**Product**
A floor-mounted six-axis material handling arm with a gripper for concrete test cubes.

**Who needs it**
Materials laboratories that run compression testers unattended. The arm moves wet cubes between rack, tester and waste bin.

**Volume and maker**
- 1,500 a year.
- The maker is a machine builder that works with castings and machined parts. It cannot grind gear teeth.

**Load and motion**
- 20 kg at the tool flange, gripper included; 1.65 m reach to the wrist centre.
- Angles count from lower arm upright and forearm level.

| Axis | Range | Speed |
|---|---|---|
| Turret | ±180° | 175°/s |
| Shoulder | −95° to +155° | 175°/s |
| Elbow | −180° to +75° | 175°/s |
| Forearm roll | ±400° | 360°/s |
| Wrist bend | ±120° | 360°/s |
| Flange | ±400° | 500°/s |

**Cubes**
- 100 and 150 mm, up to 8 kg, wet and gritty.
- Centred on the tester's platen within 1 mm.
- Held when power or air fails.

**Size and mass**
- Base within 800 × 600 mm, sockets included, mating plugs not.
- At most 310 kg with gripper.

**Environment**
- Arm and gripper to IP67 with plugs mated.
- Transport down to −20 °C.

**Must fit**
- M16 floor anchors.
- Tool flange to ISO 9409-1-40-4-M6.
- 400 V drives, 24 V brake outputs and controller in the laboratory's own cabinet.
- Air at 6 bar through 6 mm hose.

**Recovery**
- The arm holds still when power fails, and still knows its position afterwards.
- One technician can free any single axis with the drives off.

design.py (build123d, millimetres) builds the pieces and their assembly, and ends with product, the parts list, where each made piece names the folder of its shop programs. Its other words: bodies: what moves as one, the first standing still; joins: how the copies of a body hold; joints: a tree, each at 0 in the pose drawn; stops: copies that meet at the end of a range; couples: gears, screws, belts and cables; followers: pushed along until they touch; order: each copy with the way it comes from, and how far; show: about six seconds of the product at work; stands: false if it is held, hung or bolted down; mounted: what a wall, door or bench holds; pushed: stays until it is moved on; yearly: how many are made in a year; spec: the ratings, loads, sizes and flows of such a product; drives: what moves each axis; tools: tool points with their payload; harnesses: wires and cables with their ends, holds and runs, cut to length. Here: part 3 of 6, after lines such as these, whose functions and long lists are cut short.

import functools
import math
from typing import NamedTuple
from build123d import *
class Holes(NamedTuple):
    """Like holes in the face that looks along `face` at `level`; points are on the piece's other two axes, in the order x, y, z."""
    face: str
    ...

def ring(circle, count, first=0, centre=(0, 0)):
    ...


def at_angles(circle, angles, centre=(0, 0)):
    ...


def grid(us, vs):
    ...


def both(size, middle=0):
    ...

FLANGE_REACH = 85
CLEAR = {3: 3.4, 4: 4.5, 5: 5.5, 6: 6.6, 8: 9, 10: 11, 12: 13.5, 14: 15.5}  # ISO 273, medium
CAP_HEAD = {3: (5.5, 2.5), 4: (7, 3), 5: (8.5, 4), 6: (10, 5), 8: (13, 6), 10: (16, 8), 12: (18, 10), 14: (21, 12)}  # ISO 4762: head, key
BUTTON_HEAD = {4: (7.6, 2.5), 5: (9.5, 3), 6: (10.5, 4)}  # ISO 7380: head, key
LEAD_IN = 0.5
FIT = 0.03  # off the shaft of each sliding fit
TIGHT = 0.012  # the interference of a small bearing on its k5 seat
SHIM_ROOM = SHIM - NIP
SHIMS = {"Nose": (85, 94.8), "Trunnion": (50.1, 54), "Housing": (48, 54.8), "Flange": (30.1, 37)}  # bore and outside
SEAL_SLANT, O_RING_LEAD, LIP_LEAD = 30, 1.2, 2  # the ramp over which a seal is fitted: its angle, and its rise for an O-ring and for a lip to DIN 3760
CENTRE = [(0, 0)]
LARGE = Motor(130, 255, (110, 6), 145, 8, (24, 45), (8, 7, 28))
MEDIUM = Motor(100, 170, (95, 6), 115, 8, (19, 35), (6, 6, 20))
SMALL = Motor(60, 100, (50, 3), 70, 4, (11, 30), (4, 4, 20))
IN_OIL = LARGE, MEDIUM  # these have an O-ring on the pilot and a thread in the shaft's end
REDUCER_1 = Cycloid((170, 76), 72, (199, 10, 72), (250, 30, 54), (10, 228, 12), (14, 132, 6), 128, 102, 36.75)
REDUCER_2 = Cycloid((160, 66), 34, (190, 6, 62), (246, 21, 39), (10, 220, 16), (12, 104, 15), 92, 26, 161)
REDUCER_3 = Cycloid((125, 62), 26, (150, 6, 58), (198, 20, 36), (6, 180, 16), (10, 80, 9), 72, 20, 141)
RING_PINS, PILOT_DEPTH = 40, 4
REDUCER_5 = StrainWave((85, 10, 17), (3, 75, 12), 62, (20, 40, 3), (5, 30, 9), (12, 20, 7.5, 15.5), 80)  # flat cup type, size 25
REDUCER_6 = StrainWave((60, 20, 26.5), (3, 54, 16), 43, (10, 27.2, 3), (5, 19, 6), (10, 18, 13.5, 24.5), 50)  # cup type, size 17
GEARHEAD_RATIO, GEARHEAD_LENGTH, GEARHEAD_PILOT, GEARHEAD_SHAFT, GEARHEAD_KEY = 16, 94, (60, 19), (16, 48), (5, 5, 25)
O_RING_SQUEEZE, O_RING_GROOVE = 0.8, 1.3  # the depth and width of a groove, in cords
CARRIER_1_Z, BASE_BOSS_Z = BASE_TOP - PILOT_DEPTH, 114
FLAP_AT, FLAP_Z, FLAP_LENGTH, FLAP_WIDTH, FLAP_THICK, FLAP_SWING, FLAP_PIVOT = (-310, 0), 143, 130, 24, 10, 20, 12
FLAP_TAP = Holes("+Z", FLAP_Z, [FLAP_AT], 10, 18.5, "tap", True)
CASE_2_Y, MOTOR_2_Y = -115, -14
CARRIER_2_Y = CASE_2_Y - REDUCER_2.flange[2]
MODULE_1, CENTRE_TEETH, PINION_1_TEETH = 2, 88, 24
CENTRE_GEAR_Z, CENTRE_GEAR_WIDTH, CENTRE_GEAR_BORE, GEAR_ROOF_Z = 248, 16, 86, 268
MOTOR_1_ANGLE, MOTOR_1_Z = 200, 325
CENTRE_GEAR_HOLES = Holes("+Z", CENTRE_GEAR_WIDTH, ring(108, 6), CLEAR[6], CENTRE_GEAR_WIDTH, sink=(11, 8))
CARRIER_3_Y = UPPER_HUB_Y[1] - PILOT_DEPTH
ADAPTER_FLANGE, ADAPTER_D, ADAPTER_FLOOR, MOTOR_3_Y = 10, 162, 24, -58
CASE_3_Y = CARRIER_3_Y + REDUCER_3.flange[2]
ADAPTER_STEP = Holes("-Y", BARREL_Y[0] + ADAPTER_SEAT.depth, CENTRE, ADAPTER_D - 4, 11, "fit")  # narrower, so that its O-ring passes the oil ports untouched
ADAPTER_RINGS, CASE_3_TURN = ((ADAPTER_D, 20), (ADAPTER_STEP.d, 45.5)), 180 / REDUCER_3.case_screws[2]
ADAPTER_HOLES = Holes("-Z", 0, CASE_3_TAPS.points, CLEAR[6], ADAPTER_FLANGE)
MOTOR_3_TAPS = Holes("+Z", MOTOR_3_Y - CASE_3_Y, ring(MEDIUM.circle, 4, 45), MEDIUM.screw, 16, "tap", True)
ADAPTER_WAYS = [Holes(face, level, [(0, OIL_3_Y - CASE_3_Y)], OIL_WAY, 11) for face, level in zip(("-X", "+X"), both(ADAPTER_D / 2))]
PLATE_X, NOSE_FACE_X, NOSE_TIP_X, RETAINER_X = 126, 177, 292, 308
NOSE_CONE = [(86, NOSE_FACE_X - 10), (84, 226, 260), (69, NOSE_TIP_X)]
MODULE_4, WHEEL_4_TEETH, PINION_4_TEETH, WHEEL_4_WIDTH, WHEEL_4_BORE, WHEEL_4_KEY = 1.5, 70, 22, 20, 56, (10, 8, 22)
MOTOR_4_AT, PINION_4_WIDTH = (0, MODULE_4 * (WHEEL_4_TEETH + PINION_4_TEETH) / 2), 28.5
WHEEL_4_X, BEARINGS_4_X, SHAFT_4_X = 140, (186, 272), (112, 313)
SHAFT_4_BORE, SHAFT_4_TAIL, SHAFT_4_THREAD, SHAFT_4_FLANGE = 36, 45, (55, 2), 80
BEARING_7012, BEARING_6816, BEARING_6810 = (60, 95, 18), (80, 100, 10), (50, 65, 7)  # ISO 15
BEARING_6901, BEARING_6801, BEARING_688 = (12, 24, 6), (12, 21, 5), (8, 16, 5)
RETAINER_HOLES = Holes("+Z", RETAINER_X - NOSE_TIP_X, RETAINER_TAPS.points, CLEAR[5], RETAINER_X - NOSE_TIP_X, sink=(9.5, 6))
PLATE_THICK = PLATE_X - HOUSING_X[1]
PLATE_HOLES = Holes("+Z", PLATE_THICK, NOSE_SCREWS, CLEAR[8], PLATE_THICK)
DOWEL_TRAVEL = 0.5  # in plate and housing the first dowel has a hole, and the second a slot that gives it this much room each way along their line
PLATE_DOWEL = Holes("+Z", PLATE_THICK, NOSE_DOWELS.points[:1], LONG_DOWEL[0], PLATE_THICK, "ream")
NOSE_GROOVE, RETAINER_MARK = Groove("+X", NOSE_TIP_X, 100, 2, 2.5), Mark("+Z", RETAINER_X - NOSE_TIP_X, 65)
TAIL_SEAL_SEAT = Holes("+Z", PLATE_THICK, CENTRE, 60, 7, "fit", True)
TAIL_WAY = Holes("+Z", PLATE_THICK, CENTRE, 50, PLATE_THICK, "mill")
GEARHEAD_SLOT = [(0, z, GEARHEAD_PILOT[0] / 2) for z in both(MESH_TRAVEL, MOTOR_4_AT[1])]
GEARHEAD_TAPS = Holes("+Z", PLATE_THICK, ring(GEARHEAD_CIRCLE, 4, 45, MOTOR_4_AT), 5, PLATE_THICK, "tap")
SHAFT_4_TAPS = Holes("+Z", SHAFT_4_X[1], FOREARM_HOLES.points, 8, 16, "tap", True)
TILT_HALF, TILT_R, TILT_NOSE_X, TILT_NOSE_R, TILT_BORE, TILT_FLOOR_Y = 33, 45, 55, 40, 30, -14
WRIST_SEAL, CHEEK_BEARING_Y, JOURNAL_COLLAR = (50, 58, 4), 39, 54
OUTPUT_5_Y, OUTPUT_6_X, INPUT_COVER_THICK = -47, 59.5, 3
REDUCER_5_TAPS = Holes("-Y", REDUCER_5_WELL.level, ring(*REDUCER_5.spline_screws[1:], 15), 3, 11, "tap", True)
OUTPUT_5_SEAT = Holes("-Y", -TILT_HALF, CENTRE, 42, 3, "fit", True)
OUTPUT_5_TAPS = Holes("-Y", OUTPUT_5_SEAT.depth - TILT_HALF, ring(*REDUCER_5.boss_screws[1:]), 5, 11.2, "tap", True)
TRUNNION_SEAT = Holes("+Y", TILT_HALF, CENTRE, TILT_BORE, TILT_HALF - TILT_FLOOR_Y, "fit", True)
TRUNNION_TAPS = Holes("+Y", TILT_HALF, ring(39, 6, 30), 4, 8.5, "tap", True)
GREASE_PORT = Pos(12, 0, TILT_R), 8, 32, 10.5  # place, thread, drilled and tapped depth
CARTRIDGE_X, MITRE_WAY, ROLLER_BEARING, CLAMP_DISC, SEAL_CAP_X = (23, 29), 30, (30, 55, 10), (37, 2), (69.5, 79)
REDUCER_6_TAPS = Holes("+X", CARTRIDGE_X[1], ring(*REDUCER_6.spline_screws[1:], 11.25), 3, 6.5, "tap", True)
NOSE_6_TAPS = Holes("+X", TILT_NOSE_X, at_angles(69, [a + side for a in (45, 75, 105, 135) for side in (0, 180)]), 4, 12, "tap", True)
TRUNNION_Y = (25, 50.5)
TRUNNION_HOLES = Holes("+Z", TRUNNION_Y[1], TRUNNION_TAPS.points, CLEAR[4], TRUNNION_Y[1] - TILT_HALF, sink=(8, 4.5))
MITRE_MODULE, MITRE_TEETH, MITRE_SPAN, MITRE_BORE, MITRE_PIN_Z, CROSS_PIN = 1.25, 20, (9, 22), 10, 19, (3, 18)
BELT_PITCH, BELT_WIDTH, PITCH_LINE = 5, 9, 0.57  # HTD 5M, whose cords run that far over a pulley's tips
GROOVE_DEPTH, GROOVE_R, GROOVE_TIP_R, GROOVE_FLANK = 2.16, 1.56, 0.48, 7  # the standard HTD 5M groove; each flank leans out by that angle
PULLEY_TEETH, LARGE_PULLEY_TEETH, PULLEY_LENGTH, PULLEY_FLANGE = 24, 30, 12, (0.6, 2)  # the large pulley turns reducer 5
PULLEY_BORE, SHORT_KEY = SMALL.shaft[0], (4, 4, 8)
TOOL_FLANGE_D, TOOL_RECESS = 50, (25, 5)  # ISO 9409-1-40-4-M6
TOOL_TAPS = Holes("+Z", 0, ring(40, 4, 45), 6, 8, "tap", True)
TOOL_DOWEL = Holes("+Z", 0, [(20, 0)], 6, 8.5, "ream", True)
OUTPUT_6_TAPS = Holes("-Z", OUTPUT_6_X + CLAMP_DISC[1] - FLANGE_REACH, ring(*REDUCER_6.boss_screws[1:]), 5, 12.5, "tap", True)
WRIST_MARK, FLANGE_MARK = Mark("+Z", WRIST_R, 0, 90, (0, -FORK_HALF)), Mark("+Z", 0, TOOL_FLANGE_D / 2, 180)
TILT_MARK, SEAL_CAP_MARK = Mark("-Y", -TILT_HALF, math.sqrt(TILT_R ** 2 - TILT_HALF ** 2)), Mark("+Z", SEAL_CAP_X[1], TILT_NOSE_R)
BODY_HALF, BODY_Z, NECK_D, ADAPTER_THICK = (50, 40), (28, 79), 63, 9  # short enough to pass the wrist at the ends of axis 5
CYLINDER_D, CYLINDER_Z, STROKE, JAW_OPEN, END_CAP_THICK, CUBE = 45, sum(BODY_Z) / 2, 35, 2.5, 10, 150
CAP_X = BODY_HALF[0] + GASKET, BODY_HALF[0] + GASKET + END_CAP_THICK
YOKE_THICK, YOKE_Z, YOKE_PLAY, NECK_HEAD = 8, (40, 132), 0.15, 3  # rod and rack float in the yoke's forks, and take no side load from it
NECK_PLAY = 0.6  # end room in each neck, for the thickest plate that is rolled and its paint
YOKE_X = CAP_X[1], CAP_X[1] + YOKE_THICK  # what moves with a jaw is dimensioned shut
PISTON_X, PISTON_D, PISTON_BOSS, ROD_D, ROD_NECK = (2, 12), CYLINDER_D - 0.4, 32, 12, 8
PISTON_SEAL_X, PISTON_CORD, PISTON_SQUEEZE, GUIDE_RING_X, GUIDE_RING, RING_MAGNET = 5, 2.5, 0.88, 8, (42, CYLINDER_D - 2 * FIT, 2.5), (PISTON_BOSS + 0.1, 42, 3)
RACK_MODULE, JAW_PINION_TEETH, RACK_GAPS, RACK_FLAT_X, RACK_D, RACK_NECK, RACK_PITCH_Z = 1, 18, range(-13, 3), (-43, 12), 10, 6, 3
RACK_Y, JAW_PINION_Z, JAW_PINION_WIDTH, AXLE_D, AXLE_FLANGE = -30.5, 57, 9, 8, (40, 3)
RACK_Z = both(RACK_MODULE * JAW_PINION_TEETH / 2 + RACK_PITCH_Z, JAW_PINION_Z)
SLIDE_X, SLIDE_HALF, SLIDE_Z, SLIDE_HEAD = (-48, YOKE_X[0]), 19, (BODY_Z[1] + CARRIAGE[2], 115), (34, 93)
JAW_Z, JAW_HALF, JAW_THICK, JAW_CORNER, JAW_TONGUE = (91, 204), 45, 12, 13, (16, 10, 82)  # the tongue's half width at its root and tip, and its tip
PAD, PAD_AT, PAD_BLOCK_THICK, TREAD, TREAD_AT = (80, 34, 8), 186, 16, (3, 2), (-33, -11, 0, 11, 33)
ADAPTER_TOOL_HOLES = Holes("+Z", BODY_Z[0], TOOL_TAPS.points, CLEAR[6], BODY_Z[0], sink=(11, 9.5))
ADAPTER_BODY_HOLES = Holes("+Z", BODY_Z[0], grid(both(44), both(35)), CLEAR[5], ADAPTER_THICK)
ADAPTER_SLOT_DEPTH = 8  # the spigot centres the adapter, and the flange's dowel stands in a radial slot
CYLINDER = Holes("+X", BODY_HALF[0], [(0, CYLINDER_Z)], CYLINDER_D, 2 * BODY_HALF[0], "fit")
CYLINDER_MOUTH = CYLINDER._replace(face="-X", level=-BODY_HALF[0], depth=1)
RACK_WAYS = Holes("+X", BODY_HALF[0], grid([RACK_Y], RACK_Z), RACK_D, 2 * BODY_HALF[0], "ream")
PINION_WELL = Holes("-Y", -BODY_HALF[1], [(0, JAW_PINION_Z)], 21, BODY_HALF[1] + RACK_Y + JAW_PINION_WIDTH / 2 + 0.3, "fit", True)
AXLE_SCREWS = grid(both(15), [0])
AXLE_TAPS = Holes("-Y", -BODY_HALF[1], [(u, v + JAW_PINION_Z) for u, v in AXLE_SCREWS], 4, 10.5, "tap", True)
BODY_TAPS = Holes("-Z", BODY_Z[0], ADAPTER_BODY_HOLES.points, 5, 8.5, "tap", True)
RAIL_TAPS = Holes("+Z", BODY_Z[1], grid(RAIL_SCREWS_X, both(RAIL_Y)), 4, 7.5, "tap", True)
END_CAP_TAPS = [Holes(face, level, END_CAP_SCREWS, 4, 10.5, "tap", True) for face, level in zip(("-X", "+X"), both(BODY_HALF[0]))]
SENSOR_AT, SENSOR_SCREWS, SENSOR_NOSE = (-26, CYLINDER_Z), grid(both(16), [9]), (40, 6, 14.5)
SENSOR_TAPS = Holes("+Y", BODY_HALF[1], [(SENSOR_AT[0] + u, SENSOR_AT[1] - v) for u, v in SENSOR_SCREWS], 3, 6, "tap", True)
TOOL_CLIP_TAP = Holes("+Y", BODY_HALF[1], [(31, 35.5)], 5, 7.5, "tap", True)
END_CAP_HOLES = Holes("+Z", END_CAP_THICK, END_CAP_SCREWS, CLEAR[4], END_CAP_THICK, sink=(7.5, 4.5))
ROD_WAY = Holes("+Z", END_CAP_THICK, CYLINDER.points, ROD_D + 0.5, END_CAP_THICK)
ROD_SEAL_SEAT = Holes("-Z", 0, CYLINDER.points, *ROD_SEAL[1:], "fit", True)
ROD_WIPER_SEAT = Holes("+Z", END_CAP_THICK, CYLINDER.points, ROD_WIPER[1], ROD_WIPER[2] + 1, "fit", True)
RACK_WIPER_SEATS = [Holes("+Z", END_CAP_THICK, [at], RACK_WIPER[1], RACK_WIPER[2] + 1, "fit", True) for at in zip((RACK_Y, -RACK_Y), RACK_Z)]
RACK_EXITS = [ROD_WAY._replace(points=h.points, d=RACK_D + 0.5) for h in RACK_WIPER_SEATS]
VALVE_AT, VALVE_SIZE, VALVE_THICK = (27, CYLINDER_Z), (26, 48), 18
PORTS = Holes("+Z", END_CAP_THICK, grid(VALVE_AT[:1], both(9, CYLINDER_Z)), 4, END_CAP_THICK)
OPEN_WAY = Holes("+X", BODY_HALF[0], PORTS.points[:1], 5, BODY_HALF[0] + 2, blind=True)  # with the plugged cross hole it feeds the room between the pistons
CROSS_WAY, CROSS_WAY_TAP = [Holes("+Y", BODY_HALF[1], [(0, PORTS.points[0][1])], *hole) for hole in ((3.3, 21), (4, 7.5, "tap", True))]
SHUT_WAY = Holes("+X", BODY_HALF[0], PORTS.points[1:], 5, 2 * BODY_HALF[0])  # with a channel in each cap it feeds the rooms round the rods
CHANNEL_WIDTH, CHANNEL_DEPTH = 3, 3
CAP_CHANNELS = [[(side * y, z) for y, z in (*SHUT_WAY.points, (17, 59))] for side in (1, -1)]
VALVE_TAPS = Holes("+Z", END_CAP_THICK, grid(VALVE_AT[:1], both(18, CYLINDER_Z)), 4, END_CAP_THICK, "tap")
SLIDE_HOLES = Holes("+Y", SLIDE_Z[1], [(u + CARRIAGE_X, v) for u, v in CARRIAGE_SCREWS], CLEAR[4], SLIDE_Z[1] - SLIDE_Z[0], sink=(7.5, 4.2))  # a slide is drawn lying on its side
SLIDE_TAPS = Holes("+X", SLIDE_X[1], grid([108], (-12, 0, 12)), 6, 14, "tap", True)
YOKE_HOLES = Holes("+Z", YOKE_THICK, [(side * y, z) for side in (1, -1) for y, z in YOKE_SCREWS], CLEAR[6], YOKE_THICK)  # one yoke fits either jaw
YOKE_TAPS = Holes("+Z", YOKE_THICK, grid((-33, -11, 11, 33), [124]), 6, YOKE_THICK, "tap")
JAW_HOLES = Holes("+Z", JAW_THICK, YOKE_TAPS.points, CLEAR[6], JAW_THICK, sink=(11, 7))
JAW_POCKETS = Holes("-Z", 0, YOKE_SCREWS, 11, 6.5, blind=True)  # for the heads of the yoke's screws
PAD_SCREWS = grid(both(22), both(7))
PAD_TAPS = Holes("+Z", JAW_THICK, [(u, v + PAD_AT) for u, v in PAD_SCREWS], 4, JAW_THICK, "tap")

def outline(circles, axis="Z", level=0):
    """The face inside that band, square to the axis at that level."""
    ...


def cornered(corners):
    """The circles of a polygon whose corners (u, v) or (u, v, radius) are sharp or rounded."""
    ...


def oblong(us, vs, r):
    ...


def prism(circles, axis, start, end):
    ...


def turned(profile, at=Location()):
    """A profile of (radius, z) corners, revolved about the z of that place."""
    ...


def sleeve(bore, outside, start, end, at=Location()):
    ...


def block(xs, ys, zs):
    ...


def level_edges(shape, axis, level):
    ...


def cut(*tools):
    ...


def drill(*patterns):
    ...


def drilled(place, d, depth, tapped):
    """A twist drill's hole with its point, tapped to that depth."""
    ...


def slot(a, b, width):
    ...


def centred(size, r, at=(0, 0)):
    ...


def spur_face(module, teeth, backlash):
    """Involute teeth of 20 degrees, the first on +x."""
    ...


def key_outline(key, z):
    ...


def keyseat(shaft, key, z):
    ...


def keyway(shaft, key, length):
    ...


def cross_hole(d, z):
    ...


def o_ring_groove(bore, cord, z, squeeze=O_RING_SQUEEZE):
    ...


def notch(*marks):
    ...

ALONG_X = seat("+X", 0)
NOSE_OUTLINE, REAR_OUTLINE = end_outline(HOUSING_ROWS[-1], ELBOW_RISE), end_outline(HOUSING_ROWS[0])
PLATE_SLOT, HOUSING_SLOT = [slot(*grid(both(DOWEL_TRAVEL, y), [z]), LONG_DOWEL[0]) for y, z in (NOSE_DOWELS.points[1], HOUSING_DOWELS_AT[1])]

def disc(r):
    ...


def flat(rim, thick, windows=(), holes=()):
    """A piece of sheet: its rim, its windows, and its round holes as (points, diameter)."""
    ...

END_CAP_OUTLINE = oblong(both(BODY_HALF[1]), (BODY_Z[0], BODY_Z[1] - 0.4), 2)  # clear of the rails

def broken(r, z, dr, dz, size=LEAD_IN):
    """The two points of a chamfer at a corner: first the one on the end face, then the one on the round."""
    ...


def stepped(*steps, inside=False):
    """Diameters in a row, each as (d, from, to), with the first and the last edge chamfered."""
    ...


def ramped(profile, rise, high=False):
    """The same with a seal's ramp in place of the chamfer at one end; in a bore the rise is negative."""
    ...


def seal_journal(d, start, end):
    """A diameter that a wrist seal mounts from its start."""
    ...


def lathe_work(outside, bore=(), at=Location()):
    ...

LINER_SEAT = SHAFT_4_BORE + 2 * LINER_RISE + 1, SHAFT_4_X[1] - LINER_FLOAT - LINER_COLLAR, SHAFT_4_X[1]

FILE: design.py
class Gear(NamedTuple):
    """The teeth run from z = 0 to the width, the hub on to the length."""
    module: float
    teeth: int
    width: float
    bore: float
    hub: float = 0
    length: float = 0
    key: tuple = ()
    backlash: float = 0.08


CENTRE_GEAR = Gear(MODULE_1, CENTRE_TEETH, CENTRE_GEAR_WIDTH, CENTRE_GEAR_BORE)
PINION_1 = Gear(MODULE_1, PINION_1_TEETH, CENTRE_GEAR_WIDTH + 4, LARGE.shaft[0], 40, MOTOR_1_Z - LARGE.pilot[1] - 1 - (CENTRE_GEAR_Z - 2), LARGE.key)
# The flanks of axis 4's pair bear 590 MPa at rated torque, where their steel lasts at 760.
# In place of hardening and grinding, the teeth are finish-hobbed in quenched and tempered steel, and run true within 0.015
WHEEL_4 = Gear(MODULE_4, WHEEL_4_TEETH, WHEEL_4_WIDTH, WHEEL_4_BORE, 71, BEARINGS_4_X[0] - WHEEL_4_X, WHEEL_4_KEY, 0.03)
PINION_4 = Gear(MODULE_4, PINION_4_TEETH, PINION_4_WIDTH, GEARHEAD_SHAFT[0], 0, PINION_4_WIDTH, GEARHEAD_KEY, WHEEL_4.backlash)
JAW_PINION = Gear(RACK_MODULE, JAW_PINION_TEETH, JAW_PINION_WIDTH, AXLE_D)


def gear_blank(g):
    steps = [(g.module * (g.teeth + 2), 0, g.width)] + [(g.hub, g.width, g.length)] * bool(g.hub)
    return stepped(*steps), stepped((g.bore, 0, steps[-1][2]), inside=True)


def gear(g, *holes):
    with BuildPart() as wheel:
        extrude(spur_face(g.module, g.teeth, g.backlash), max(g.width, g.length), dir=(0, 0, 1))
        add(lathe_work(*gear_blank(g), Rot(0, 0, 180 / g.teeth)), mode=Mode.INTERSECT)
        if g.key:
            cut(keyway(g.bore, g.key, g.length))
        drill(*holes)
    return wheel.part


def make_centre_gear():
    return gear(CENTRE_GEAR, CENTRE_GEAR_HOLES)


def make_turret_pinion():
    return gear(PINION_1)


def make_roll_wheel():
    return gear(WHEEL_4)


def make_roll_pinion():
    return gear(PINION_4)


def make_jaw_pinion():
    return gear(JAW_PINION)


ADAPTER_LENGTH, ADAPTER_SHOULDER = MOTOR_3_Y - CASE_3_Y, ADAPTER_STEP.level - CASE_3_Y - 0.5
REDUCER_ADAPTER = (stepped((REDUCER_3.flange[0], 0, ADAPTER_FLANGE), (ADAPTER_D - 0.1, ADAPTER_FLANGE, ADAPTER_SHOULDER), (ADAPTER_STEP.d - 0.1, ADAPTER_SHOULDER, ADAPTER_LENGTH)),
                   ramped(stepped((REDUCER_3.case[0], 0, 24), (142, 24, ADAPTER_LENGTH - ADAPTER_FLOOR), (MEDIUM.pilot[0], ADAPTER_LENGTH - ADAPTER_FLOOR, ADAPTER_LENGTH), inside=True),
                          -O_RING_LEAD))


def make_reducer_adapter():
    with BuildPart() as adapter:
        add(lathe_work(*REDUCER_ADAPTER))
        cut(*[o_ring_groove(d, 2, z) for d, z in ADAPTER_RINGS])
        drill(ADAPTER_HOLES, MOTOR_3_TAPS, *ADAPTER_WAYS)
    return adapter.part


SHOULDER_4_X, THREAD_4_X, KEY_4_X = BEARINGS_4_X[1] + BEARING_7012[2], (PLATE_X + 1, WHEEL_4_X + 6), WHEEL_4_X + 19
SHAFT_4_SEATS = [(WHEEL_4_BORE - 0.01, THREAD_4_X[1], BEARINGS_4_X[0] + 1), (BEARING_7012[0] - 0.02, BEARINGS_4_X[0] + 1, BEARINGS_4_X[1]),  # wheel and rear bearing slide
                 (BEARING_7012[0], BEARINGS_4_X[1], SHOULDER_4_X)]
ROLL_SHAFT = (ramped(stepped((SHAFT_4_TAIL, SHAFT_4_X[0], THREAD_4_X[0]), (SHAFT_4_THREAD[0], *THREAD_4_X), *SHAFT_4_SEATS, (70, SHOULDER_4_X, SHOULDER_4_X + 2),
                             (SHAFT_4_FLANGE - FIT, SHOULDER_4_X + 2, SHAFT_4_X[1])), LIP_LEAD),
              [*stepped((SHAFT_4_BORE, SHAFT_4_X[0], LINER_SEAT[1]), inside=True), (LINER_SEAT[0] / 2, LINER_SEAT[1]), *stepped(LINER_SEAT, inside=True)[2:]])

def make_roll_shaft():
    with BuildPart() as shaft:
        add(lathe_work(*ROLL_SHAFT))
        cut(keyseat(WHEEL_4_BORE, WHEEL_4_KEY, KEY_4_X))
        drill(SHAFT_4_TAPS)
    return shaft.part


# Both spacers are ground to one length. The nut clamps wheel, inner rings and inner spacer solid, and the matched pair, back to back, keeps its own light preload.
# The retainer nips the outer rings and their spacer through a shim.
SPACER_LENGTH = BEARINGS_4_X[1] - BEARINGS_4_X[0] - BEARING_7012[2]
INNER_SPACER = (stepped((70, 0, SPACER_LENGTH)), stepped((BEARING_7012[0] + 0.1, 0, SPACER_LENGTH), inside=True))
BEARING_SPACER = (stepped((BEARING_7012[1] - 0.2, 0, SPACER_LENGTH)), stepped((85, 0, SPACER_LENGTH), inside=True))


def make_bearing_spacer():
    with BuildPart() as spacer:
        add(lathe_work(*BEARING_SPACER))
    return spacer.part


def make_inner_spacer():
    with BuildPart() as spacer:
        add(lathe_work(*INNER_SPACER))
    return spacer.part


RETAINER_THICK, RETAINER_SPIGOT = RETAINER_X - NOSE_TIP_X, SHOULDER_4_X + SHIM_ROOM - NOSE_TIP_X
SEAL_RETAINER = ([*stepped((BEARING_7012[1] - FIT, RETAINER_SPIGOT, 0))[:2], ((BEARING_7012[1] - FIT) / 2, 0), (NOSE_CONE[-1][0], 0), (NOSE_CONE[-1][0], 5), (RETAINER_MARK.r, RETAINER_THICK)],
                 stepped((85, RETAINER_SPIGOT, RETAINER_THICK - 10), (100, RETAINER_THICK - 10, RETAINER_THICK), inside=True))


def make_seal_retainer():
    with BuildPart() as retainer:
        add(lathe_work(*SEAL_RETAINER))
        drill(RETAINER_HOLES)
        notch(RETAINER_MARK)
    return retainer.part


TRUNNION_COLLAR_Y = CHEEK_BEARING_Y + BEARING_6810[2]


def trunnion_outside(spigot, start, shoulder, collar, end, *pilot):
    """Its collar draws the cheek's bearing against the housing."""
    ends = stepped((spigot - FIT, start, shoulder), (JOURNAL_COLLAR, collar, end), *pilot)
    return [*ends[:3], *seal_journal(BEARING_6810[0], shoulder, collar), *ends[3:]]


def bearing_seats(size, start, end):
    """A bore with a bearing at each end, and a shoulder between their outer rings."""
    _, d, width = size
    return stepped((d, start, start + width), (d - 3, start + width, end - width), (d, end - width, end), inside=True)


FLEXSPLINE_PILOT = REDUCER_5.boss[0] - 0.02, -OUTPUT_5_Y, REDUCER_5.boss[2] - 0.2 - OUTPUT_5_Y  # ground with the journal; it centres the flexspline within 0.01
TRUNNION = trunnion_outside(TILT_BORE, TRUNNION_Y[0], TILT_HALF, TRUNNION_COLLAR_Y + SHIM_ROOM, TRUNNION_Y[1]), bearing_seats(BEARING_6901, *TRUNNION_Y)
DRIVE_TRUNNION = trunnion_outside(OUTPUT_5_SEAT.d, -OUTPUT_5_TAPS.level, TILT_HALF + 0.2, TRUNNION_COLLAR_Y, -OUTPUT_5_Y, FLEXSPLINE_PILOT), ()
DRIVE_TRUNNION_HOLES = Holes("+Z", -OUTPUT_5_Y, OUTPUT_5_TAPS.points, CLEAR[5], OUTPUT_5_TAPS.level - OUTPUT_5_Y)
PILOT_BEARING_SEAT = Holes("+Z", FLEXSPLINE_PILOT[2], CENTRE, BEARING_688[1], FLEXSPLINE_PILOT[2] + OUTPUT_5_Y + BEARING_688[2], "fit", True)
PILOT_BEARING_RELIEF = Holes("+Z", -OUTPUT_5_Y - BEARING_688[2], CENTRE, 13, 1, blind=True)


def make_trunnion():
    with BuildPart() as trunnion:
        add(lathe_work(*TRUNNION))
        drill(TRUNNION_HOLES)
    return trunnion.part


def make_drive_trunnion():
    with BuildPart() as trunnion:
        add(lathe_work(*DRIVE_TRUNNION))
        drill(DRIVE_TRUNNION_HOLES, PILOT_BEARING_SEAT, PILOT_BEARING_RELIEF)
    return trunnion.part


# The input of axis 5, with the z of its reducer
INPUT_BEARING_Z, INPUT_COVER_Z = REDUCER_5.hub[3], (REDUCER_5.spline[2], REDUCER_5.spline[2] + INPUT_COVER_THICK)
PULLEY_5_Z = INPUT_BEARING_Z + BEARING_6901[2] + 1
INPUT_COVER = (stepped((30, INPUT_BEARING_Z, INPUT_COVER_Z[0]), (REDUCER_5.spline[0] - FIT, *INPUT_COVER_Z), (30, INPUT_COVER_Z[1], PULLEY_5_Z)),
               stepped((BEARING_6901[1], INPUT_BEARING_Z, PULLEY_5_Z - 1), (20, PULLEY_5_Z - 1, PULLEY_5_Z), inside=True))
INPUT_COVER_HOLES = Holes("+Z", INPUT_COVER_Z[1], REDUCER_5_TAPS.points, CLEAR[3], INPUT_COVER_THICK)
INPUT_SHAFT = (stepped((BEARING_688[0] + TIGHT, -BEARING_688[2], 0), (10, 0, 4), (16, 4, REDUCER_5.hub[2]), (BEARING_6901[0] + TIGHT, REDUCER_5.hub[2], PULLEY_5_Z),
                       (PULLEY_BORE, PULLEY_5_Z, PULLEY_5_Z + PULLEY_LENGTH)), ())
INPUT_SHAFT_KEYS = (REDUCER_5.hub[0], sum(REDUCER_5.hub[2:]) / 2), (PULLEY_BORE, PULLEY_5_Z + PULLEY_LENGTH / 2)


def make_input_cover():
    with BuildPart() as lid:
        add(lathe_work(*INPUT_COVER))
        drill(INPUT_COVER_HOLES)
    return lid.part


def make_input_shaft():
    with BuildPart() as shaft:
        add(lathe_work(*INPUT_SHAFT))
        cut(*[keyseat(d, SHORT_KEY, z) for d, z in INPUT_SHAFT_KEYS])
    return shaft.part


MITRE_SHAFT = (stepped((MITRE_BORE, *MITRE_SPAN), (15, MITRE_SPAN[1], TRUNNION_Y[0]), (BEARING_6901[0], *TRUNNION_Y), (PULLEY_BORE, TRUNNION_Y[1], TRUNNION_Y[1] + PULLEY_LENGTH)), ())
MITRE_SHAFT_KEY, MITRE_PIN_HOLE = (PULLEY_BORE, TRUNNION_Y[1] + PULLEY_LENGTH / 2), cross_hole(MITRE_BORE, MITRE_PIN_Z)


def make_mitre_shaft():
    with BuildPart() as shaft:
        add(lathe_work(*MITRE_SHAFT))
        cut(keyseat(PULLEY_BORE, SHORT_KEY, MITRE_SHAFT_KEY[1]))
        drill(MITRE_PIN_HOLE)
    return shaft.part


def pulley_r(teeth):
    return round(teeth * BELT_PITCH / math.tau - PITCH_LINE, 2)


def pulley_blank(teeth):
    """Its boss bears on a bearing's inner ring, and its rim stands a little over the tips of the teeth."""
    d = 2 * pulley_r(teeth)
    return ([(7.5, 0), (9, PULLEY_FLANGE[0]), *stepped((round(d) + 5, *PULLEY_FLANGE), (d + 0.4, PULLEY_FLANGE[1], PULLEY_LENGTH))],
            stepped((PULLEY_BORE, 0, PULLEY_LENGTH), inside=True))


def pulley_rim(teeth):
    """The circles of the toothed rim: each groove's root between two rounded tips, the first on +y."""
    root, tip = pulley_r(teeth) - GROOVE_DEPTH + GROOVE_R, pulley_r(teeth) - GROOVE_TIP_R
    spread = GROOVE_FLANK + math.degrees(math.asin((GROOVE_R + GROOVE_TIP_R - root * math.sin(math.radians(GROOVE_FLANK))) / tip))
    groove = (tip, -spread, GROOVE_TIP_R), (root, 0, -GROOVE_R), (tip, spread, GROOVE_TIP_R)
    return [(*at_angles(2 * out, [90 + k * 360 / teeth + turn])[0], r) for k in range(teeth) for out, turn, r in groove]


def pulley_tap(teeth):
    return Holes("+Y", pulley_r(teeth), [(0, 7)], 4, pulley_r(teeth) - 4, "tap")


def make_pulley(teeth=PULLEY_TEETH):
    with BuildPart() as pulley:
        add(lathe_work(*pulley_blank(teeth)))
        grooves = outline(disc(pulley_r(teeth) + 1), "Z", PULLEY_FLANGE[1]) - outline(pulley_rim(teeth), "Z", PULLEY_FLANGE[1])
        extrude(grooves, PULLEY_LENGTH, dir=(0, 0, 1), mode=Mode.SUBTRACT)
        cut(keyway(PULLEY_BORE, SHORT_KEY, PULLEY_LENGTH))
        drill(pulley_tap(teeth))
    return pulley.part


def make_large_pulley():
    return make_pulley(LARGE_PULLEY_TEETH)


# Axis 6, with z from the wrist's centre
TILT_HOUSING = ([(20, -TILT_R), (TILT_R, -TILT_R, 24), (TILT_R, 22, 60), (TILT_NOSE_R, TILT_NOSE_X)],
                [(MITRE_WAY / 2, 8), *stepped((MITRE_WAY, 8, CARTRIDGE_X[1]), (REDUCER_6.spline[0], CARTRIDGE_X[1], TILT_NOSE_X), inside=True)[2:]])


def tilt_flats(at=Location()):
    return [block((side * TILT_HALF, side * 70), both(70), both(90)).moved(at) for side in (-1, 1)]


def make_tilt_housing():
    outside, bore = TILT_HOUSING
    with BuildPart() as housing:
        add(turned([(0, -TILT_R), *outside[1:], *bore[::-1], (0, bore[0][1])], ALONG_X))
        cut(*tilt_flats(ALONG_X), drilled(*GREASE_PORT))
        drill(OUTPUT_5_SEAT, OUTPUT_5_TAPS, TRUNNION_SEAT, TRUNNION_TAPS, REDUCER_6_TAPS, NOSE_6_TAPS)
        notch(TILT_MARK)
    return housing.part


SPLINE_6_X, HUB_6_X = OUTPUT_6_X - REDUCER_6.spline[2], [OUTPUT_6_X - z for z in REDUCER_6.hub[:1:-1]]
TWIST_BEARINGS_X = CARTRIDGE_X[0], CARTRIDGE_X[1] + BEARING_6801[2]
CARTRIDGE = (stepped((MITRE_WAY - 1, *CARTRIDGE_X), (REDUCER_6.spline[0] - FIT, CARTRIDGE_X[1], SPLINE_6_X), (26, SPLINE_6_X, TWIST_BEARINGS_X[1])),
             bearing_seats(BEARING_6801, *TWIST_BEARINGS_X))
CARTRIDGE_HOLES = Holes("+Z", SPLINE_6_X, REDUCER_6_TAPS.points, CLEAR[3], SPLINE_6_X - CARTRIDGE_X[1])
TWIST_SHAFT = stepped((MITRE_BORE, MITRE_SPAN[0], TWIST_BEARINGS_X[0]), (BEARING_6801[0], *TWIST_BEARINGS_X), (14, TWIST_BEARINGS_X[1], HUB_6_X[0]), (REDUCER_6.hub[0], *HUB_6_X)), ()
HUB_PIN_HOLE = cross_hole(REDUCER_6.hub[0], HUB_6_X[1] - 3.5)


def make_bearing_cartridge():
    with BuildPart() as cartridge:
        add(lathe_work(*CARTRIDGE))
        drill(CARTRIDGE_HOLES)
    return cartridge.part


def make_twist_shaft():
    with BuildPart() as shaft:
        add(lathe_work(*TWIST_SHAFT))
        drill(MITRE_PIN_HOLE, HUB_PIN_HOLE)
    return shaft.part


ROLLER_X = OUTPUT_6_X + CLAMP_DISC[1], OUTPUT_6_X + CLAMP_DISC[1] + ROLLER_BEARING[2]
FLANGE_SEAL_X = SEAL_CAP_X[1] - WRIST_SEAL[2]
BEARING_HOUSING = (stepped((REDUCER_6.spline[0] - FIT, TILT_NOSE_X - 3, TILT_NOSE_X), (2 * TILT_NOSE_R, TILT_NOSE_X, SEAL_CAP_X[0])),
                   stepped((SHIMS["Housing"][0], TILT_NOSE_X - 3, ROLLER_X[0] - SHIM_ROOM), (ROLLER_BEARING[1], ROLLER_X[0] - SHIM_ROOM, SEAL_CAP_X[0]), inside=True))
SEAL_CAP = (stepped((2 * TILT_NOSE_R, *SEAL_CAP_X)),
            stepped((ROLLER_BEARING[1], SEAL_CAP_X[0], ROLLER_X[1]), (TOOL_FLANGE_D + 1, ROLLER_X[1], FLANGE_SEAL_X), (WRIST_SEAL[1], FLANGE_SEAL_X, SEAL_CAP_X[1]), inside=True))
BEARING_HOUSING_HOLES = Holes("+Z", SEAL_CAP_X[0], NOSE_6_TAPS.points, CLEAR[4], SEAL_CAP_X[0] - TILT_NOSE_X)
SEAL_CAP_HOLES = Holes("+Z", SEAL_CAP_X[1], NOSE_6_TAPS.points, CLEAR[4], SEAL_CAP_X[1] - SEAL_CAP_X[0], sink=(7.5, 4.5))
CLAMP_DISC_HOLES = [(CENTRE, REDUCER_6.boss[0] + 0.4), (OUTPUT_6_TAPS.points, CLEAR[5])]


def make_bearing_housing():
    with BuildPart() as housing:
        add(lathe_work(*BEARING_HOUSING))
        cut(*tilt_flats())
        drill(BEARING_HOUSING_HOLES)
    return housing.part


def make_seal_cap():
    with BuildPart() as cap:
        add(lathe_work(*SEAL_CAP))
        cut(*tilt_flats())
        drill(SEAL_CAP_HOLES)
        notch(SEAL_CAP_MARK)
    return cap.part


def make_clamp_disc():
    return flat(disc(CLAMP_DISC[0] / 2), CLAMP_DISC[1], holes=CLAMP_DISC_HOLES)


FLANGE_BACK = ROLLER_X[1] + SHIM_ROOM - FLANGE_REACH
FLANGE_STEPS = stepped((REDUCER_6.boss[0] - FIT, OUTPUT_6_TAPS.level - 4.5, OUTPUT_6_TAPS.level), (ROLLER_BEARING[0], OUTPUT_6_TAPS.level, FLANGE_BACK),
                       (TOOL_FLANGE_D, FLANGE_BACK, 0))
TOOL_FLANGE = ([*FLANGE_STEPS[:-3], *seal_journal(TOOL_FLANGE_D, FLANGE_BACK, -LEAD_IN), FLANGE_STEPS[-1]],
               [(TOOL_RECESS[0] / 2, -TOOL_RECESS[1]), *broken(TOOL_RECESS[0] / 2, 0, 1, -1)[::-1]])


def make_tool_flange():
    outside, bore = TOOL_FLANGE
    with BuildPart() as flange:
        add(turned([(0, outside[0][1]), *outside, *bore[::-1], (0, bore[0][1])]))
        drill(TOOL_TAPS, TOOL_DOWEL, OUTPUT_6_TAPS)
        notch(FLANGE_MARK)
    return flange.part


def make_motor_plate():
    with BuildPart() as plate:
        extrude(outline(NOSE_OUTLINE), PLATE_THICK, dir=(0, 0, 1))
        cut(*[prism(opening, "Z", 0, PLATE_THICK) for opening in (GEARHEAD_SLOT, PLATE_SLOT)])
        drill(PLATE_HOLES, PLATE_DOWEL, TAIL_WAY, TAIL_SEAL_SEAT, GEARHEAD_TAPS)
    return plate.part


# ---- Gripper

ADAPTER_OUTLINE, ADAPTER_SPIGOT = centred((2 * BODY_HALF[0], 2 * BODY_HALF[1]), 4), 4
ADAPTER_SLOT = slot(*grid(both(DOWEL_TRAVEL, TOOL_DOWEL.points[0][0]), [0]), TOOL_DOWEL.d)
SLIDE_OUTLINE = cornered([(SLIDE_X[0], SLIDE_Z[0], 1), (SLIDE_HEAD[0], SLIDE_Z[0], 8.5), (*SLIDE_HEAD, 1), (SLIDE_X[1], SLIDE_HEAD[1], 1), (SLIDE_X[1], SLIDE_Z[1], 1), (SLIDE_X[0], SLIDE_Z[1], 3)])
JAW_SIDE = [(*JAW_TONGUE[1:], 3), (JAW_TONGUE[0], JAW_Z[0], 9), *[(JAW_HALF, z, JAW_CORNER) for z in JAW_Z]]
JAW_OUTLINE, PAD_OUTLINE = cornered(JAW_SIDE + [(-y, *rest) for y, *rest in JAW_SIDE[::-1]]), centred(PAD, 6)
PAD_BLOCK_HOLES = Holes("+Z", PAD_BLOCK_THICK, PAD_SCREWS, CLEAR[4], PAD_BLOCK_THICK)


def fork(y, z, neck):
    """The corners of a slot that opens at the yoke's low edge, and straddles a neck at that place."""
    half = neck / 2 + 2 * YOKE_PLAY
    return [(y - half, YOKE_Z[0], 1), (y - half, z + half, neck / 2), (y + half, z + half, neck / 2), (y + half, YOKE_Z[0], 1)]


VALVE_NOTCH = VALVE_AT[0] - VALVE_SIZE[0] / 2 - 1.5, VALVE_AT[1] + VALVE_SIZE[1] / 2 + 1.5
YOKE_OUTLINE = cornered([(-BODY_HALF[1], YOKE_Z[1], 6), (-BODY_HALF[1], YOKE_Z[0], 4), *fork(RACK_Y, RACK_Z[1] + RACK_NECK / 2, RACK_NECK), *fork(0, CYLINDER_Z, ROD_NECK),
                         (VALVE_NOTCH[0], YOKE_Z[0], 4), (*VALVE_NOTCH, 4), (BODY_HALF[1], VALVE_NOTCH[1], 2), (BODY_HALF[1], YOKE_Z[1], 6)])
NECK_X = YOKE_X[0] - NECK_PLAY, YOKE_X[1]
ROD_END_X = NECK_X[1] + NECK_HEAD
PISTON = stepped((PISTON_D, *PISTON_X), (PISTON_BOSS, PISTON_X[1], CAP_X[0] - STROKE), (ROD_D, CAP_X[0] - STROKE, ROD_END_X)), ()  # the boss stops on the cap, and leaves the channel open
RACK_ROUND = RACK_D - FIT, RACK_FLAT_X[0], ROD_END_X
AXLE_SPIGOT = PINION_WELL.depth - JAW_PINION_WIDTH - 0.6
PINION_AXLE = stepped((AXLE_D - 0.05, 0.1 - PINION_WELL.depth, -AXLE_SPIGOT), (PINION_WELL.d - FIT, -AXLE_SPIGOT, 0), (AXLE_FLANGE[0], 0, AXLE_FLANGE[1])), ()  # its flange shuts the racks' greased room
AXLE_HOLES = Holes("+Z", AXLE_FLANGE[1], AXLE_SCREWS, CLEAR[4], AXLE_FLANGE[1])
BREATHER_TAP = Holes("+Z", AXLE_FLANGE[1], [(0, -7)], 5, AXLE_FLANGE[1] + AXLE_SPIGOT, "tap")


def sensor_nose(at=(0, 0)):
    length, width, _ = SENSOR_NOSE
    return slot(*grid(both((length - width) / 2, at[0]), at[1:]), width)


def make_gripper_adapter():
    with BuildPart() as adapter:
        add(prism(ADAPTER_OUTLINE, "Z", BODY_Z[0] - ADAPTER_THICK, BODY_Z[0]))
        add(turned([(0, -ADAPTER_SPIGOT), *broken((TOOL_RECESS[0] - FIT) / 2, -ADAPTER_SPIGOT, -1, 1), ((TOOL_RECESS[0] - FIT) / 2, 0), (NECK_D / 2, 0), (NECK_D / 2, BODY_Z[0] - 1), (0, BODY_Z[0] - 1)]))
        drill(ADAPTER_TOOL_HOLES, ADAPTER_BODY_HOLES)
        cut(prism(ADAPTER_SLOT, "Z", 0, ADAPTER_SLOT_DEPTH))
    return adapter.part


def make_gripper_body():
    with BuildPart() as body:
        add(block(both(BODY_HALF[0]), both(BODY_HALF[1]), BODY_Z))
        cut(prism(sensor_nose(SENSOR_AT), "Y", BODY_HALF[1] - SENSOR_NOSE[2], BODY_HALF[1]))
        drill(CYLINDER, CYLINDER_MOUTH, RACK_WAYS, PINION_WELL, OPEN_WAY, CROSS_WAY, CROSS_WAY_TAP, SHUT_WAY)
        drill(AXLE_TAPS, BODY_TAPS, RAIL_TAPS, *END_CAP_TAPS, SENSOR_TAPS, TOOL_CLIP_TAP)
    return body.part


def cylinder_cap(side, *holes):
    with BuildPart() as cap:
        extrude(outline(END_CAP_OUTLINE), END_CAP_THICK, dir=(0, 0, 1))
        cut(prism(slot(*CAP_CHANNELS[side], CHANNEL_WIDTH), "Z", 0, CHANNEL_DEPTH))
        drill(END_CAP_HOLES, ROD_WAY, ROD_SEAL_SEAT, ROD_WIPER_SEAT, RACK_EXITS[side], RACK_WIPER_SEATS[side], *holes)
    return cap.part


def make_end_cap():
    return cylinder_cap(0, PORTS, VALVE_TAPS)


def make_blind_cap():
    return cylinder_cap(1)


def make_piston():
    with BuildPart() as piston:
        add(lathe_work(*PISTON))
        cut(o_ring_groove(CYLINDER_D, PISTON_CORD, PISTON_SEAL_X, PISTON_SQUEEZE), sleeve(GUIDE_RING[0], CYLINDER_D, GUIDE_RING_X, GUIDE_RING_X + GUIDE_RING[2]))
        cut(sleeve(ROD_NECK, ROD_D + 1, *NECK_X))
    return piston.part


def make_rack():
    lean, half = math.tan(math.radians(20)) * RACK_MODULE, (math.pi * RACK_MODULE / 2 + JAW_PINION.backlash) / 2
    gap = [(side * (half - depth * lean), RACK_PITCH_Z - depth * RACK_MODULE) for side, depth in ((-1, -1.2), (1, -1.2), (1, 1.25), (-1, 1.25))]
    with BuildPart() as rack:
        add(lathe_work(stepped(RACK_ROUND), at=ALONG_X))
        cut(*[block(NECK_X, (side * RACK_NECK / 2, side * RACK_D), both(RACK_D)) for side in (-1, 1)])  # two flats key it in the yoke's fork
        cut(block(RACK_FLAT_X, both(RACK_D), (RACK_PITCH_Z + RACK_MODULE, RACK_D)))
        with Locations(*[(k * math.pi * RACK_MODULE, 0) for k in RACK_GAPS]):
            cut(prism(cornered(gap), "Y", *both(RACK_D)))
    return rack.part


def make_pinion_axle():
    with BuildPart() as axle:
        add(lathe_work(*PINION_AXLE))
        drill(AXLE_HOLES, BREATHER_TAP)
    return axle.part


def make_slide():
    with BuildPart() as slide:
        add(prism(SLIDE_OUTLINE, "Z", *both(SLIDE_HALF)))
        drill(SLIDE_HOLES, SLIDE_TAPS)
    return slide.part


def make_yoke():
    with BuildPart() as yoke:
        extrude(outline(YOKE_OUTLINE), YOKE_THICK, dir=(0, 0, 1))
        drill(YOKE_HOLES, YOKE_TAPS)
    return yoke.part


def make_jaw():
    with BuildPart() as jaw:
        extrude(outline(JAW_OUTLINE), JAW_THICK, dir=(0, 0, 1))
        drill(JAW_HOLES, JAW_POCKETS, PAD_TAPS)
    return jaw.part


def make_pad_block():
    with BuildPart() as packer:
        extrude(outline(PAD_OUTLINE), PAD_BLOCK_THICK, dir=(0, 0, 1))
        drill(PAD_BLOCK_HOLES)
    return packer.part


# ---- Bought parts

def hexagon(across, start, end):
    return prism([(*p, 0) for p in ring(across / math.cos(math.pi / 6), 6)], "Z", start, end)


def shank(d, length):
    tip = min(0.12 * d, 0.6)
    return [(0, -length), (d / 2 - tip, -length), (d / 2, tip - length), (d / 2, 0)]


def make_cap_screw(d, length):
    head, key = CAP_HEAD[d]
    with BuildPart() as screw:
        add(turned([*shank(d, length), (head / 2, 0), (head / 2, 0.9 * d), (head / 2 - 0.09 * d, d), (0, d)]))
        cut(hexagon(key, 0.45 * d, d))
    return screw.part


def make_button_screw(d, length):
    head, key = BUTTON_HEAD[d]
    with BuildPart() as screw:
        add(turned([*shank(d, length), (head / 2, 0), (head / 2, 0.08 * d), (0.36 * head, 0.42 * d, 0.5 * d), (0.4 * d, 0.55 * d), (0, 0.55 * d)]))
        cut(hexagon(key, 0.2 * d, d))
    return screw.part


def make_set_screw(d, length):
    with BuildPart() as screw:
        add(turned([*shank(d, length), (0, 0)]))
        cut(hexagon(d / 2, -d / 2, 0))
    return screw.part


SHOULDER_THREAD = 16


def make_shoulder_screw():
    r = (FLAP_PIVOT - 2 * FIT) / 2
    with BuildPart() as screw:
        add(turned([*shank(FLAP_TAP.d, SHOULDER_THREAD), (r, 0), (r, FLAP_THICK), (9, FLAP_THICK), (9, FLAP_THICK + 8, 1), (0, FLAP_THICK + 8)]))
        cut(hexagon(6, FLAP_THICK + 3, FLAP_THICK + 8))
    return screw.part


def make_nut(d, across, height, collar=0):
    with BuildPart() as nut:
        add([hexagon(across, 0, height), sleeve(0, across - 0.5, 0, height + collar)])
        cut(sleeve(0, d, 0, height + collar))
    return nut.part


def make_pin(d, length):
    with BuildPart() as pin:
        add(lathe_work(stepped((d, 0, length))))
    return pin.part


def make_washer(bore, d, thick):
    with BuildPart() as washer:
        add(sleeve(bore, d, 0, thick))
    return washer.part


def make_key(key):
    with BuildPart() as feather:
        add(prism(key_outline(key, 0), "X", 0, key[1]))
    return feather.part


def make_o_ring(bore, cord, squeeze=O_RING_SQUEEZE):
    """As it sits in its groove, before that bore squeezes it."""
    with BuildPart() as o_ring:
        Torus(bore / 2 - (squeeze - 0.5) * cord, cord / 2)
    return o_ring.part


def make_face_ring(g):
    with BuildPart() as o_ring:
        Torus((g.bore + g.cord) / 2, g.cord / 2)
    return o_ring.part


def make_lip_seal(shaft, d, width):
    r, out, lip = shaft / 2, d / 2, min((d - shaft) / 15, 1)
    with BuildPart() as seal:
        add(turned([(out, 0), (out, width), (r + lip, width), (r, width / 2), (r, lip), (r + 2.5 * lip, lip), (r + 3 * lip, width - 2 * lip),
                    (out - 2 * lip, width - 2 * lip), (out - 2 * lip, 0)]))
    return seal.part


def make_bearing_ring(size, outer):
    bore, d, width = size
    split = (bore + 0.32 * (d - bore)) / 2
    with BuildPart() as bearing:
        add(turned([(split + 0.03, 0.3), (split + 1.5, 0.3), (split + 1.5, 0), (d / 2, 0), (d / 2, width), (split + 1.5, width), (split + 1.5, width - 0.3), (split + 0.03, width - 0.3)])
            if outer else sleeve(bore, 2 * split, 0, width))
    return bearing.part


def make_locknut():
    with BuildPart() as nut:
        add(turned([(27.5, 0), (37.5, 0), (37.5, 8), (33.5, 11), (27.5, 11)]))
        with PolarLocations(37.5, 4):
            Box(6, 7, 30, mode=Mode.SUBTRACT)
    return nut.part


def motor_flange(m):
    return round(0.11 * m.side)


def motor_key_z(m):
    return m.shaft[1] - 3 - m.key[2] / 2


def motor_sockets(m):
    """Where the 400 V leads and those of brake and resolver meet a motor, and the way they leave it."""
    if m is LARGE:
        return (-17, 81, 62 - m.length), (17, 81, 62 - m.length), (0, 0, 1)
    return (0, m.side / 2 + 5, 30 - m.length), (0, m.side / 2 + 5, 52 - m.length), (-1, 0, 0)

def make_motor_case(m):
    half, (power, signal, _) = m.side / 2, motor_sockets(m)
    across, corner, tip = (m.side - 4, 22.5, 0.12 * m.side) if m in IN_OIL else (m.side, 25.2, 11)
    body = cornered([(*p, 5) for p in at_angles(across / math.cos(math.radians(corner)), [a for side in range(0, 360, 90) for a in both(corner, side)])])
    with BuildPart() as case:
        add([prism(body, "Z", -m.length, -1), prism(centred((m.side, m.side), tip), "Z", -motor_flange(m), 0)])
        chamfer(level_edges(case.part, "Z", -m.length), 2)
        add(lathe_work(stepped((m.pilot[0] - FIT, -1, m.pilot[1]))))
        if m is LARGE:
            add([prism(oblong(both(34), (half - 12, half + 34), 6), "Z", 8 - m.length, power[2] - 14), *[sleeve(0, 25, p[2] - 15, p[2], Pos(*p[:2])) for p in (power, signal)]])
            cut(block(both(20), (-half, 3 - half), (12 - m.length, 34 - m.length)))
        else:
            add(block((0, 16), (half - 4, half + 9.5), (power[2] - 8, signal[2] + 12)))
        cut(sleeve(0, 0.86 * m.side, 6 - m.length, -motor_flange(m) - 2), sleeve(0, m.shaft[0] + 6.06, 3 - m.length, 10))
        drill(Holes("+Z", 0, ring(m.circle, 4, 45), m.screw if m is SMALL else CLEAR[m.screw], motor_flange(m) + 1))
        if m in IN_OIL:
            cut(o_ring_groove(m.pilot[0], 2, 2.5))
    return case.part


def make_motor_stator(m):
    r, front, back = 0.43 * m.side, -motor_flange(m) - 4, -0.66 * m.length
    head = 0.08 * m.length
    with BuildPart() as stator:
        add(turned([(0.6 * r, back + head), (0.66 * r, back + head), (0.66 * r, back, 2), (0.92 * r, back, 2), (0.92 * r, back + head), (r, back + head),
                    (r, front - head), (0.92 * r, front - head), (0.92 * r, front, 2), (0.66 * r, front, 2), (0.66 * r, front - head), (0.6 * r, front - head)]))
    return stator.part


def make_motor_brake(m):
    with BuildPart() as brake:
        add(sleeve(m.shaft[0] + 8, 0.86 * m.side, -0.82 * m.length, -0.69 * m.length))
        cut(sleeve(0, 0.64 * m.side, -0.735 * m.length, -0.705 * m.length))
    return brake.part


def make_motor_resolver(m):
    with BuildPart() as resolver:
        add(sleeve(m.shaft[0] + 7, m.shaft[0] + 28, 6 - m.length, -0.85 * m.length))
    return resolver.part


def make_motor_rotor(m):
    (d, length), shoulder = m.shaft, m.pilot[1] + 1
    with BuildPart() as rotor:
        add(lathe_work(stepped((d + 6, 3.2 - m.length, shoulder), (d, shoulder, length))))
        add([sleeve(0, 0.5 * m.side, -0.58 * m.length, -motor_flange(m) - 4 - 0.08 * m.length), sleeve(0, 0.62 * m.side, -0.732 * m.length, -0.708 * m.length)])
        cut(keyseat(d, m.key, motor_key_z(m)))
        if m in IN_OIL:
            cut(sleeve(0, 6, length - 18, length))
    return rotor.part


def main_bearing_span(c, upper):
    return both(4.5, c.flange[2] + 8 if upper else c.flange[1] - 6)


def make_reducer_case(c):
    (d, start, end), (thread, circle, count), r = c.flange, c.case_screws, c.carrier[0] / 2
    with BuildPart() as case:
        add(lathe_work(stepped((c.case[0] - FIT, c.case[1], start), (d, start, end), (c.case[0] - FIT, end, c.case[2])), [(r + 0.03, z) for z in c.case[1:]]))
        cut(sleeve(0, 2 * r + 8, start, end), o_ring_groove(c.case[0], 3, end + 5), *[sleeve(0, 2 * r + 13, *main_bearing_span(c, k)) for k in (0, 1)])
        with PolarLocations(r + 4, RING_PINS, 4):
            add(sleeve(0, 6, start, end))
        drill(Holes("+Z", end, ring(circle, count), CLEAR[thread], end - start))
    return case.part


def make_reducer_bearing(c):
    return make_washer(c.carrier[0] + 0.04, c.carrier[0] + 13, 9)


def make_reducer_carrier(c):
    (d, length), (thread, circle, count), (_, start, end) = c.carrier, c.carrier_screws, c.flange
    with BuildPart() as carrier:
        add(lathe_work(stepped((d - FIT, 0, length)), [(c.bore / 2, 0), (c.bore / 2, length)]))
        cut(sleeve(0, d + 2, start, end))
        with PolarLocations(c.cranks / 2, 3, 90):
            add(sleeve(0, 0.15 * d, start, end))
        with PolarLocations(c.cranks / 2, 3, 30):
            cut(sleeve(0, 0.08 * d, start - 2, length))
        drill(Holes("-Z", 0, ring(circle, count), thread, start - 2.5))
        if c is REDUCER_1:
            cut(sleeve(0, BEARING_6816[1], length - 10, length), sleeve(0, 93, length - 12, length))
        else:
            add(sleeve(0, c.bore + 2, 2, 6))
    return carrier.part


def make_reducer_disc(c):
    """The lobes are drawn clear of the pins"""
    d, thick = c.carrier[0], (c.flange[2] - c.flange[1]) / 2 - 0.8
    return flat([(*p, 2.2 if k % 2 else -2.2) for k, p in enumerate(p for pair in zip(ring(d + 1.6, RING_PINS - 1), ring(d - 3, RING_PINS - 1, 180 / (RING_PINS - 1))) for p in pair)],
                thick, holes=[(CENTRE, c.bore + 4), (ring(c.cranks, 3, 90), 0.15 * d + 5), (ring(c.cranks, 3, 30), 0.16 * d)])


def make_reducer_crank(c):
    d, top = c.carrier
    with BuildPart() as crank:
        add([sleeve(0, 0.08 * d, c.flange[1] - 2, top + 3), sleeve(0, 0.16 * d, *c.flange[1:]), sleeve(0, c.cranks - c.sun - 1, top + 2, top + 10)])
    return crank.part


def make_hollow_input():
    top, gear_z = REDUCER_1.carrier[1], CENTRE_GEAR_Z - CARRIER_1_Z
    roof = GEAR_ROOF_Z - CARRIER_1_Z
    with BuildPart() as sun:
        add(lathe_work(stepped((80, top - 10, top), (86, top, top + 1), (REDUCER_1.sun, top + 1, gear_z - 12), (122, gear_z - 12, gear_z),
                               (CENTRE_GEAR_BORE - FIT, gear_z, roof), (80, roof, roof + 10)), [(35, top - 10), (35, roof + 10)]))
        drill(Holes("+Z", gear_z, CENTRE_GEAR_HOLES.points, 6, 12))
    return sun.part


SUN_REACH = {LARGE: MOTOR_2_Y - CARRIER_2_Y - REDUCER_2.carrier[1] - 2, MEDIUM: MOTOR_3_Y - CARRIER_3_Y - REDUCER_3.carrier[1] - 2}


def make_input_gear(c, m):
    (d, length), start = m.shaft, m.pilot[1] + 1
    with BuildPart() as sun:
        add(lathe_work(stepped((d + 14, start, length + 3), (c.sun, length + 3, SUN_REACH[m])), stepped((d + FIT, start, length), (CLEAR[6], length, SUN_REACH[m]), inside=True)[:-2] + [(CLEAR[6] / 2, SUN_REACH[m])]))
        cut(keyway(d, m.key, length - 2))
    return sun.part


GEARHEAD_KEY_Z, GEARHEAD_SHOULDER, GEARHEAD_TAPPED, MOTOR_4_TURN = 34, 20, 8, 45  # the motor is turned, so that a key reaches the gearhead's screws
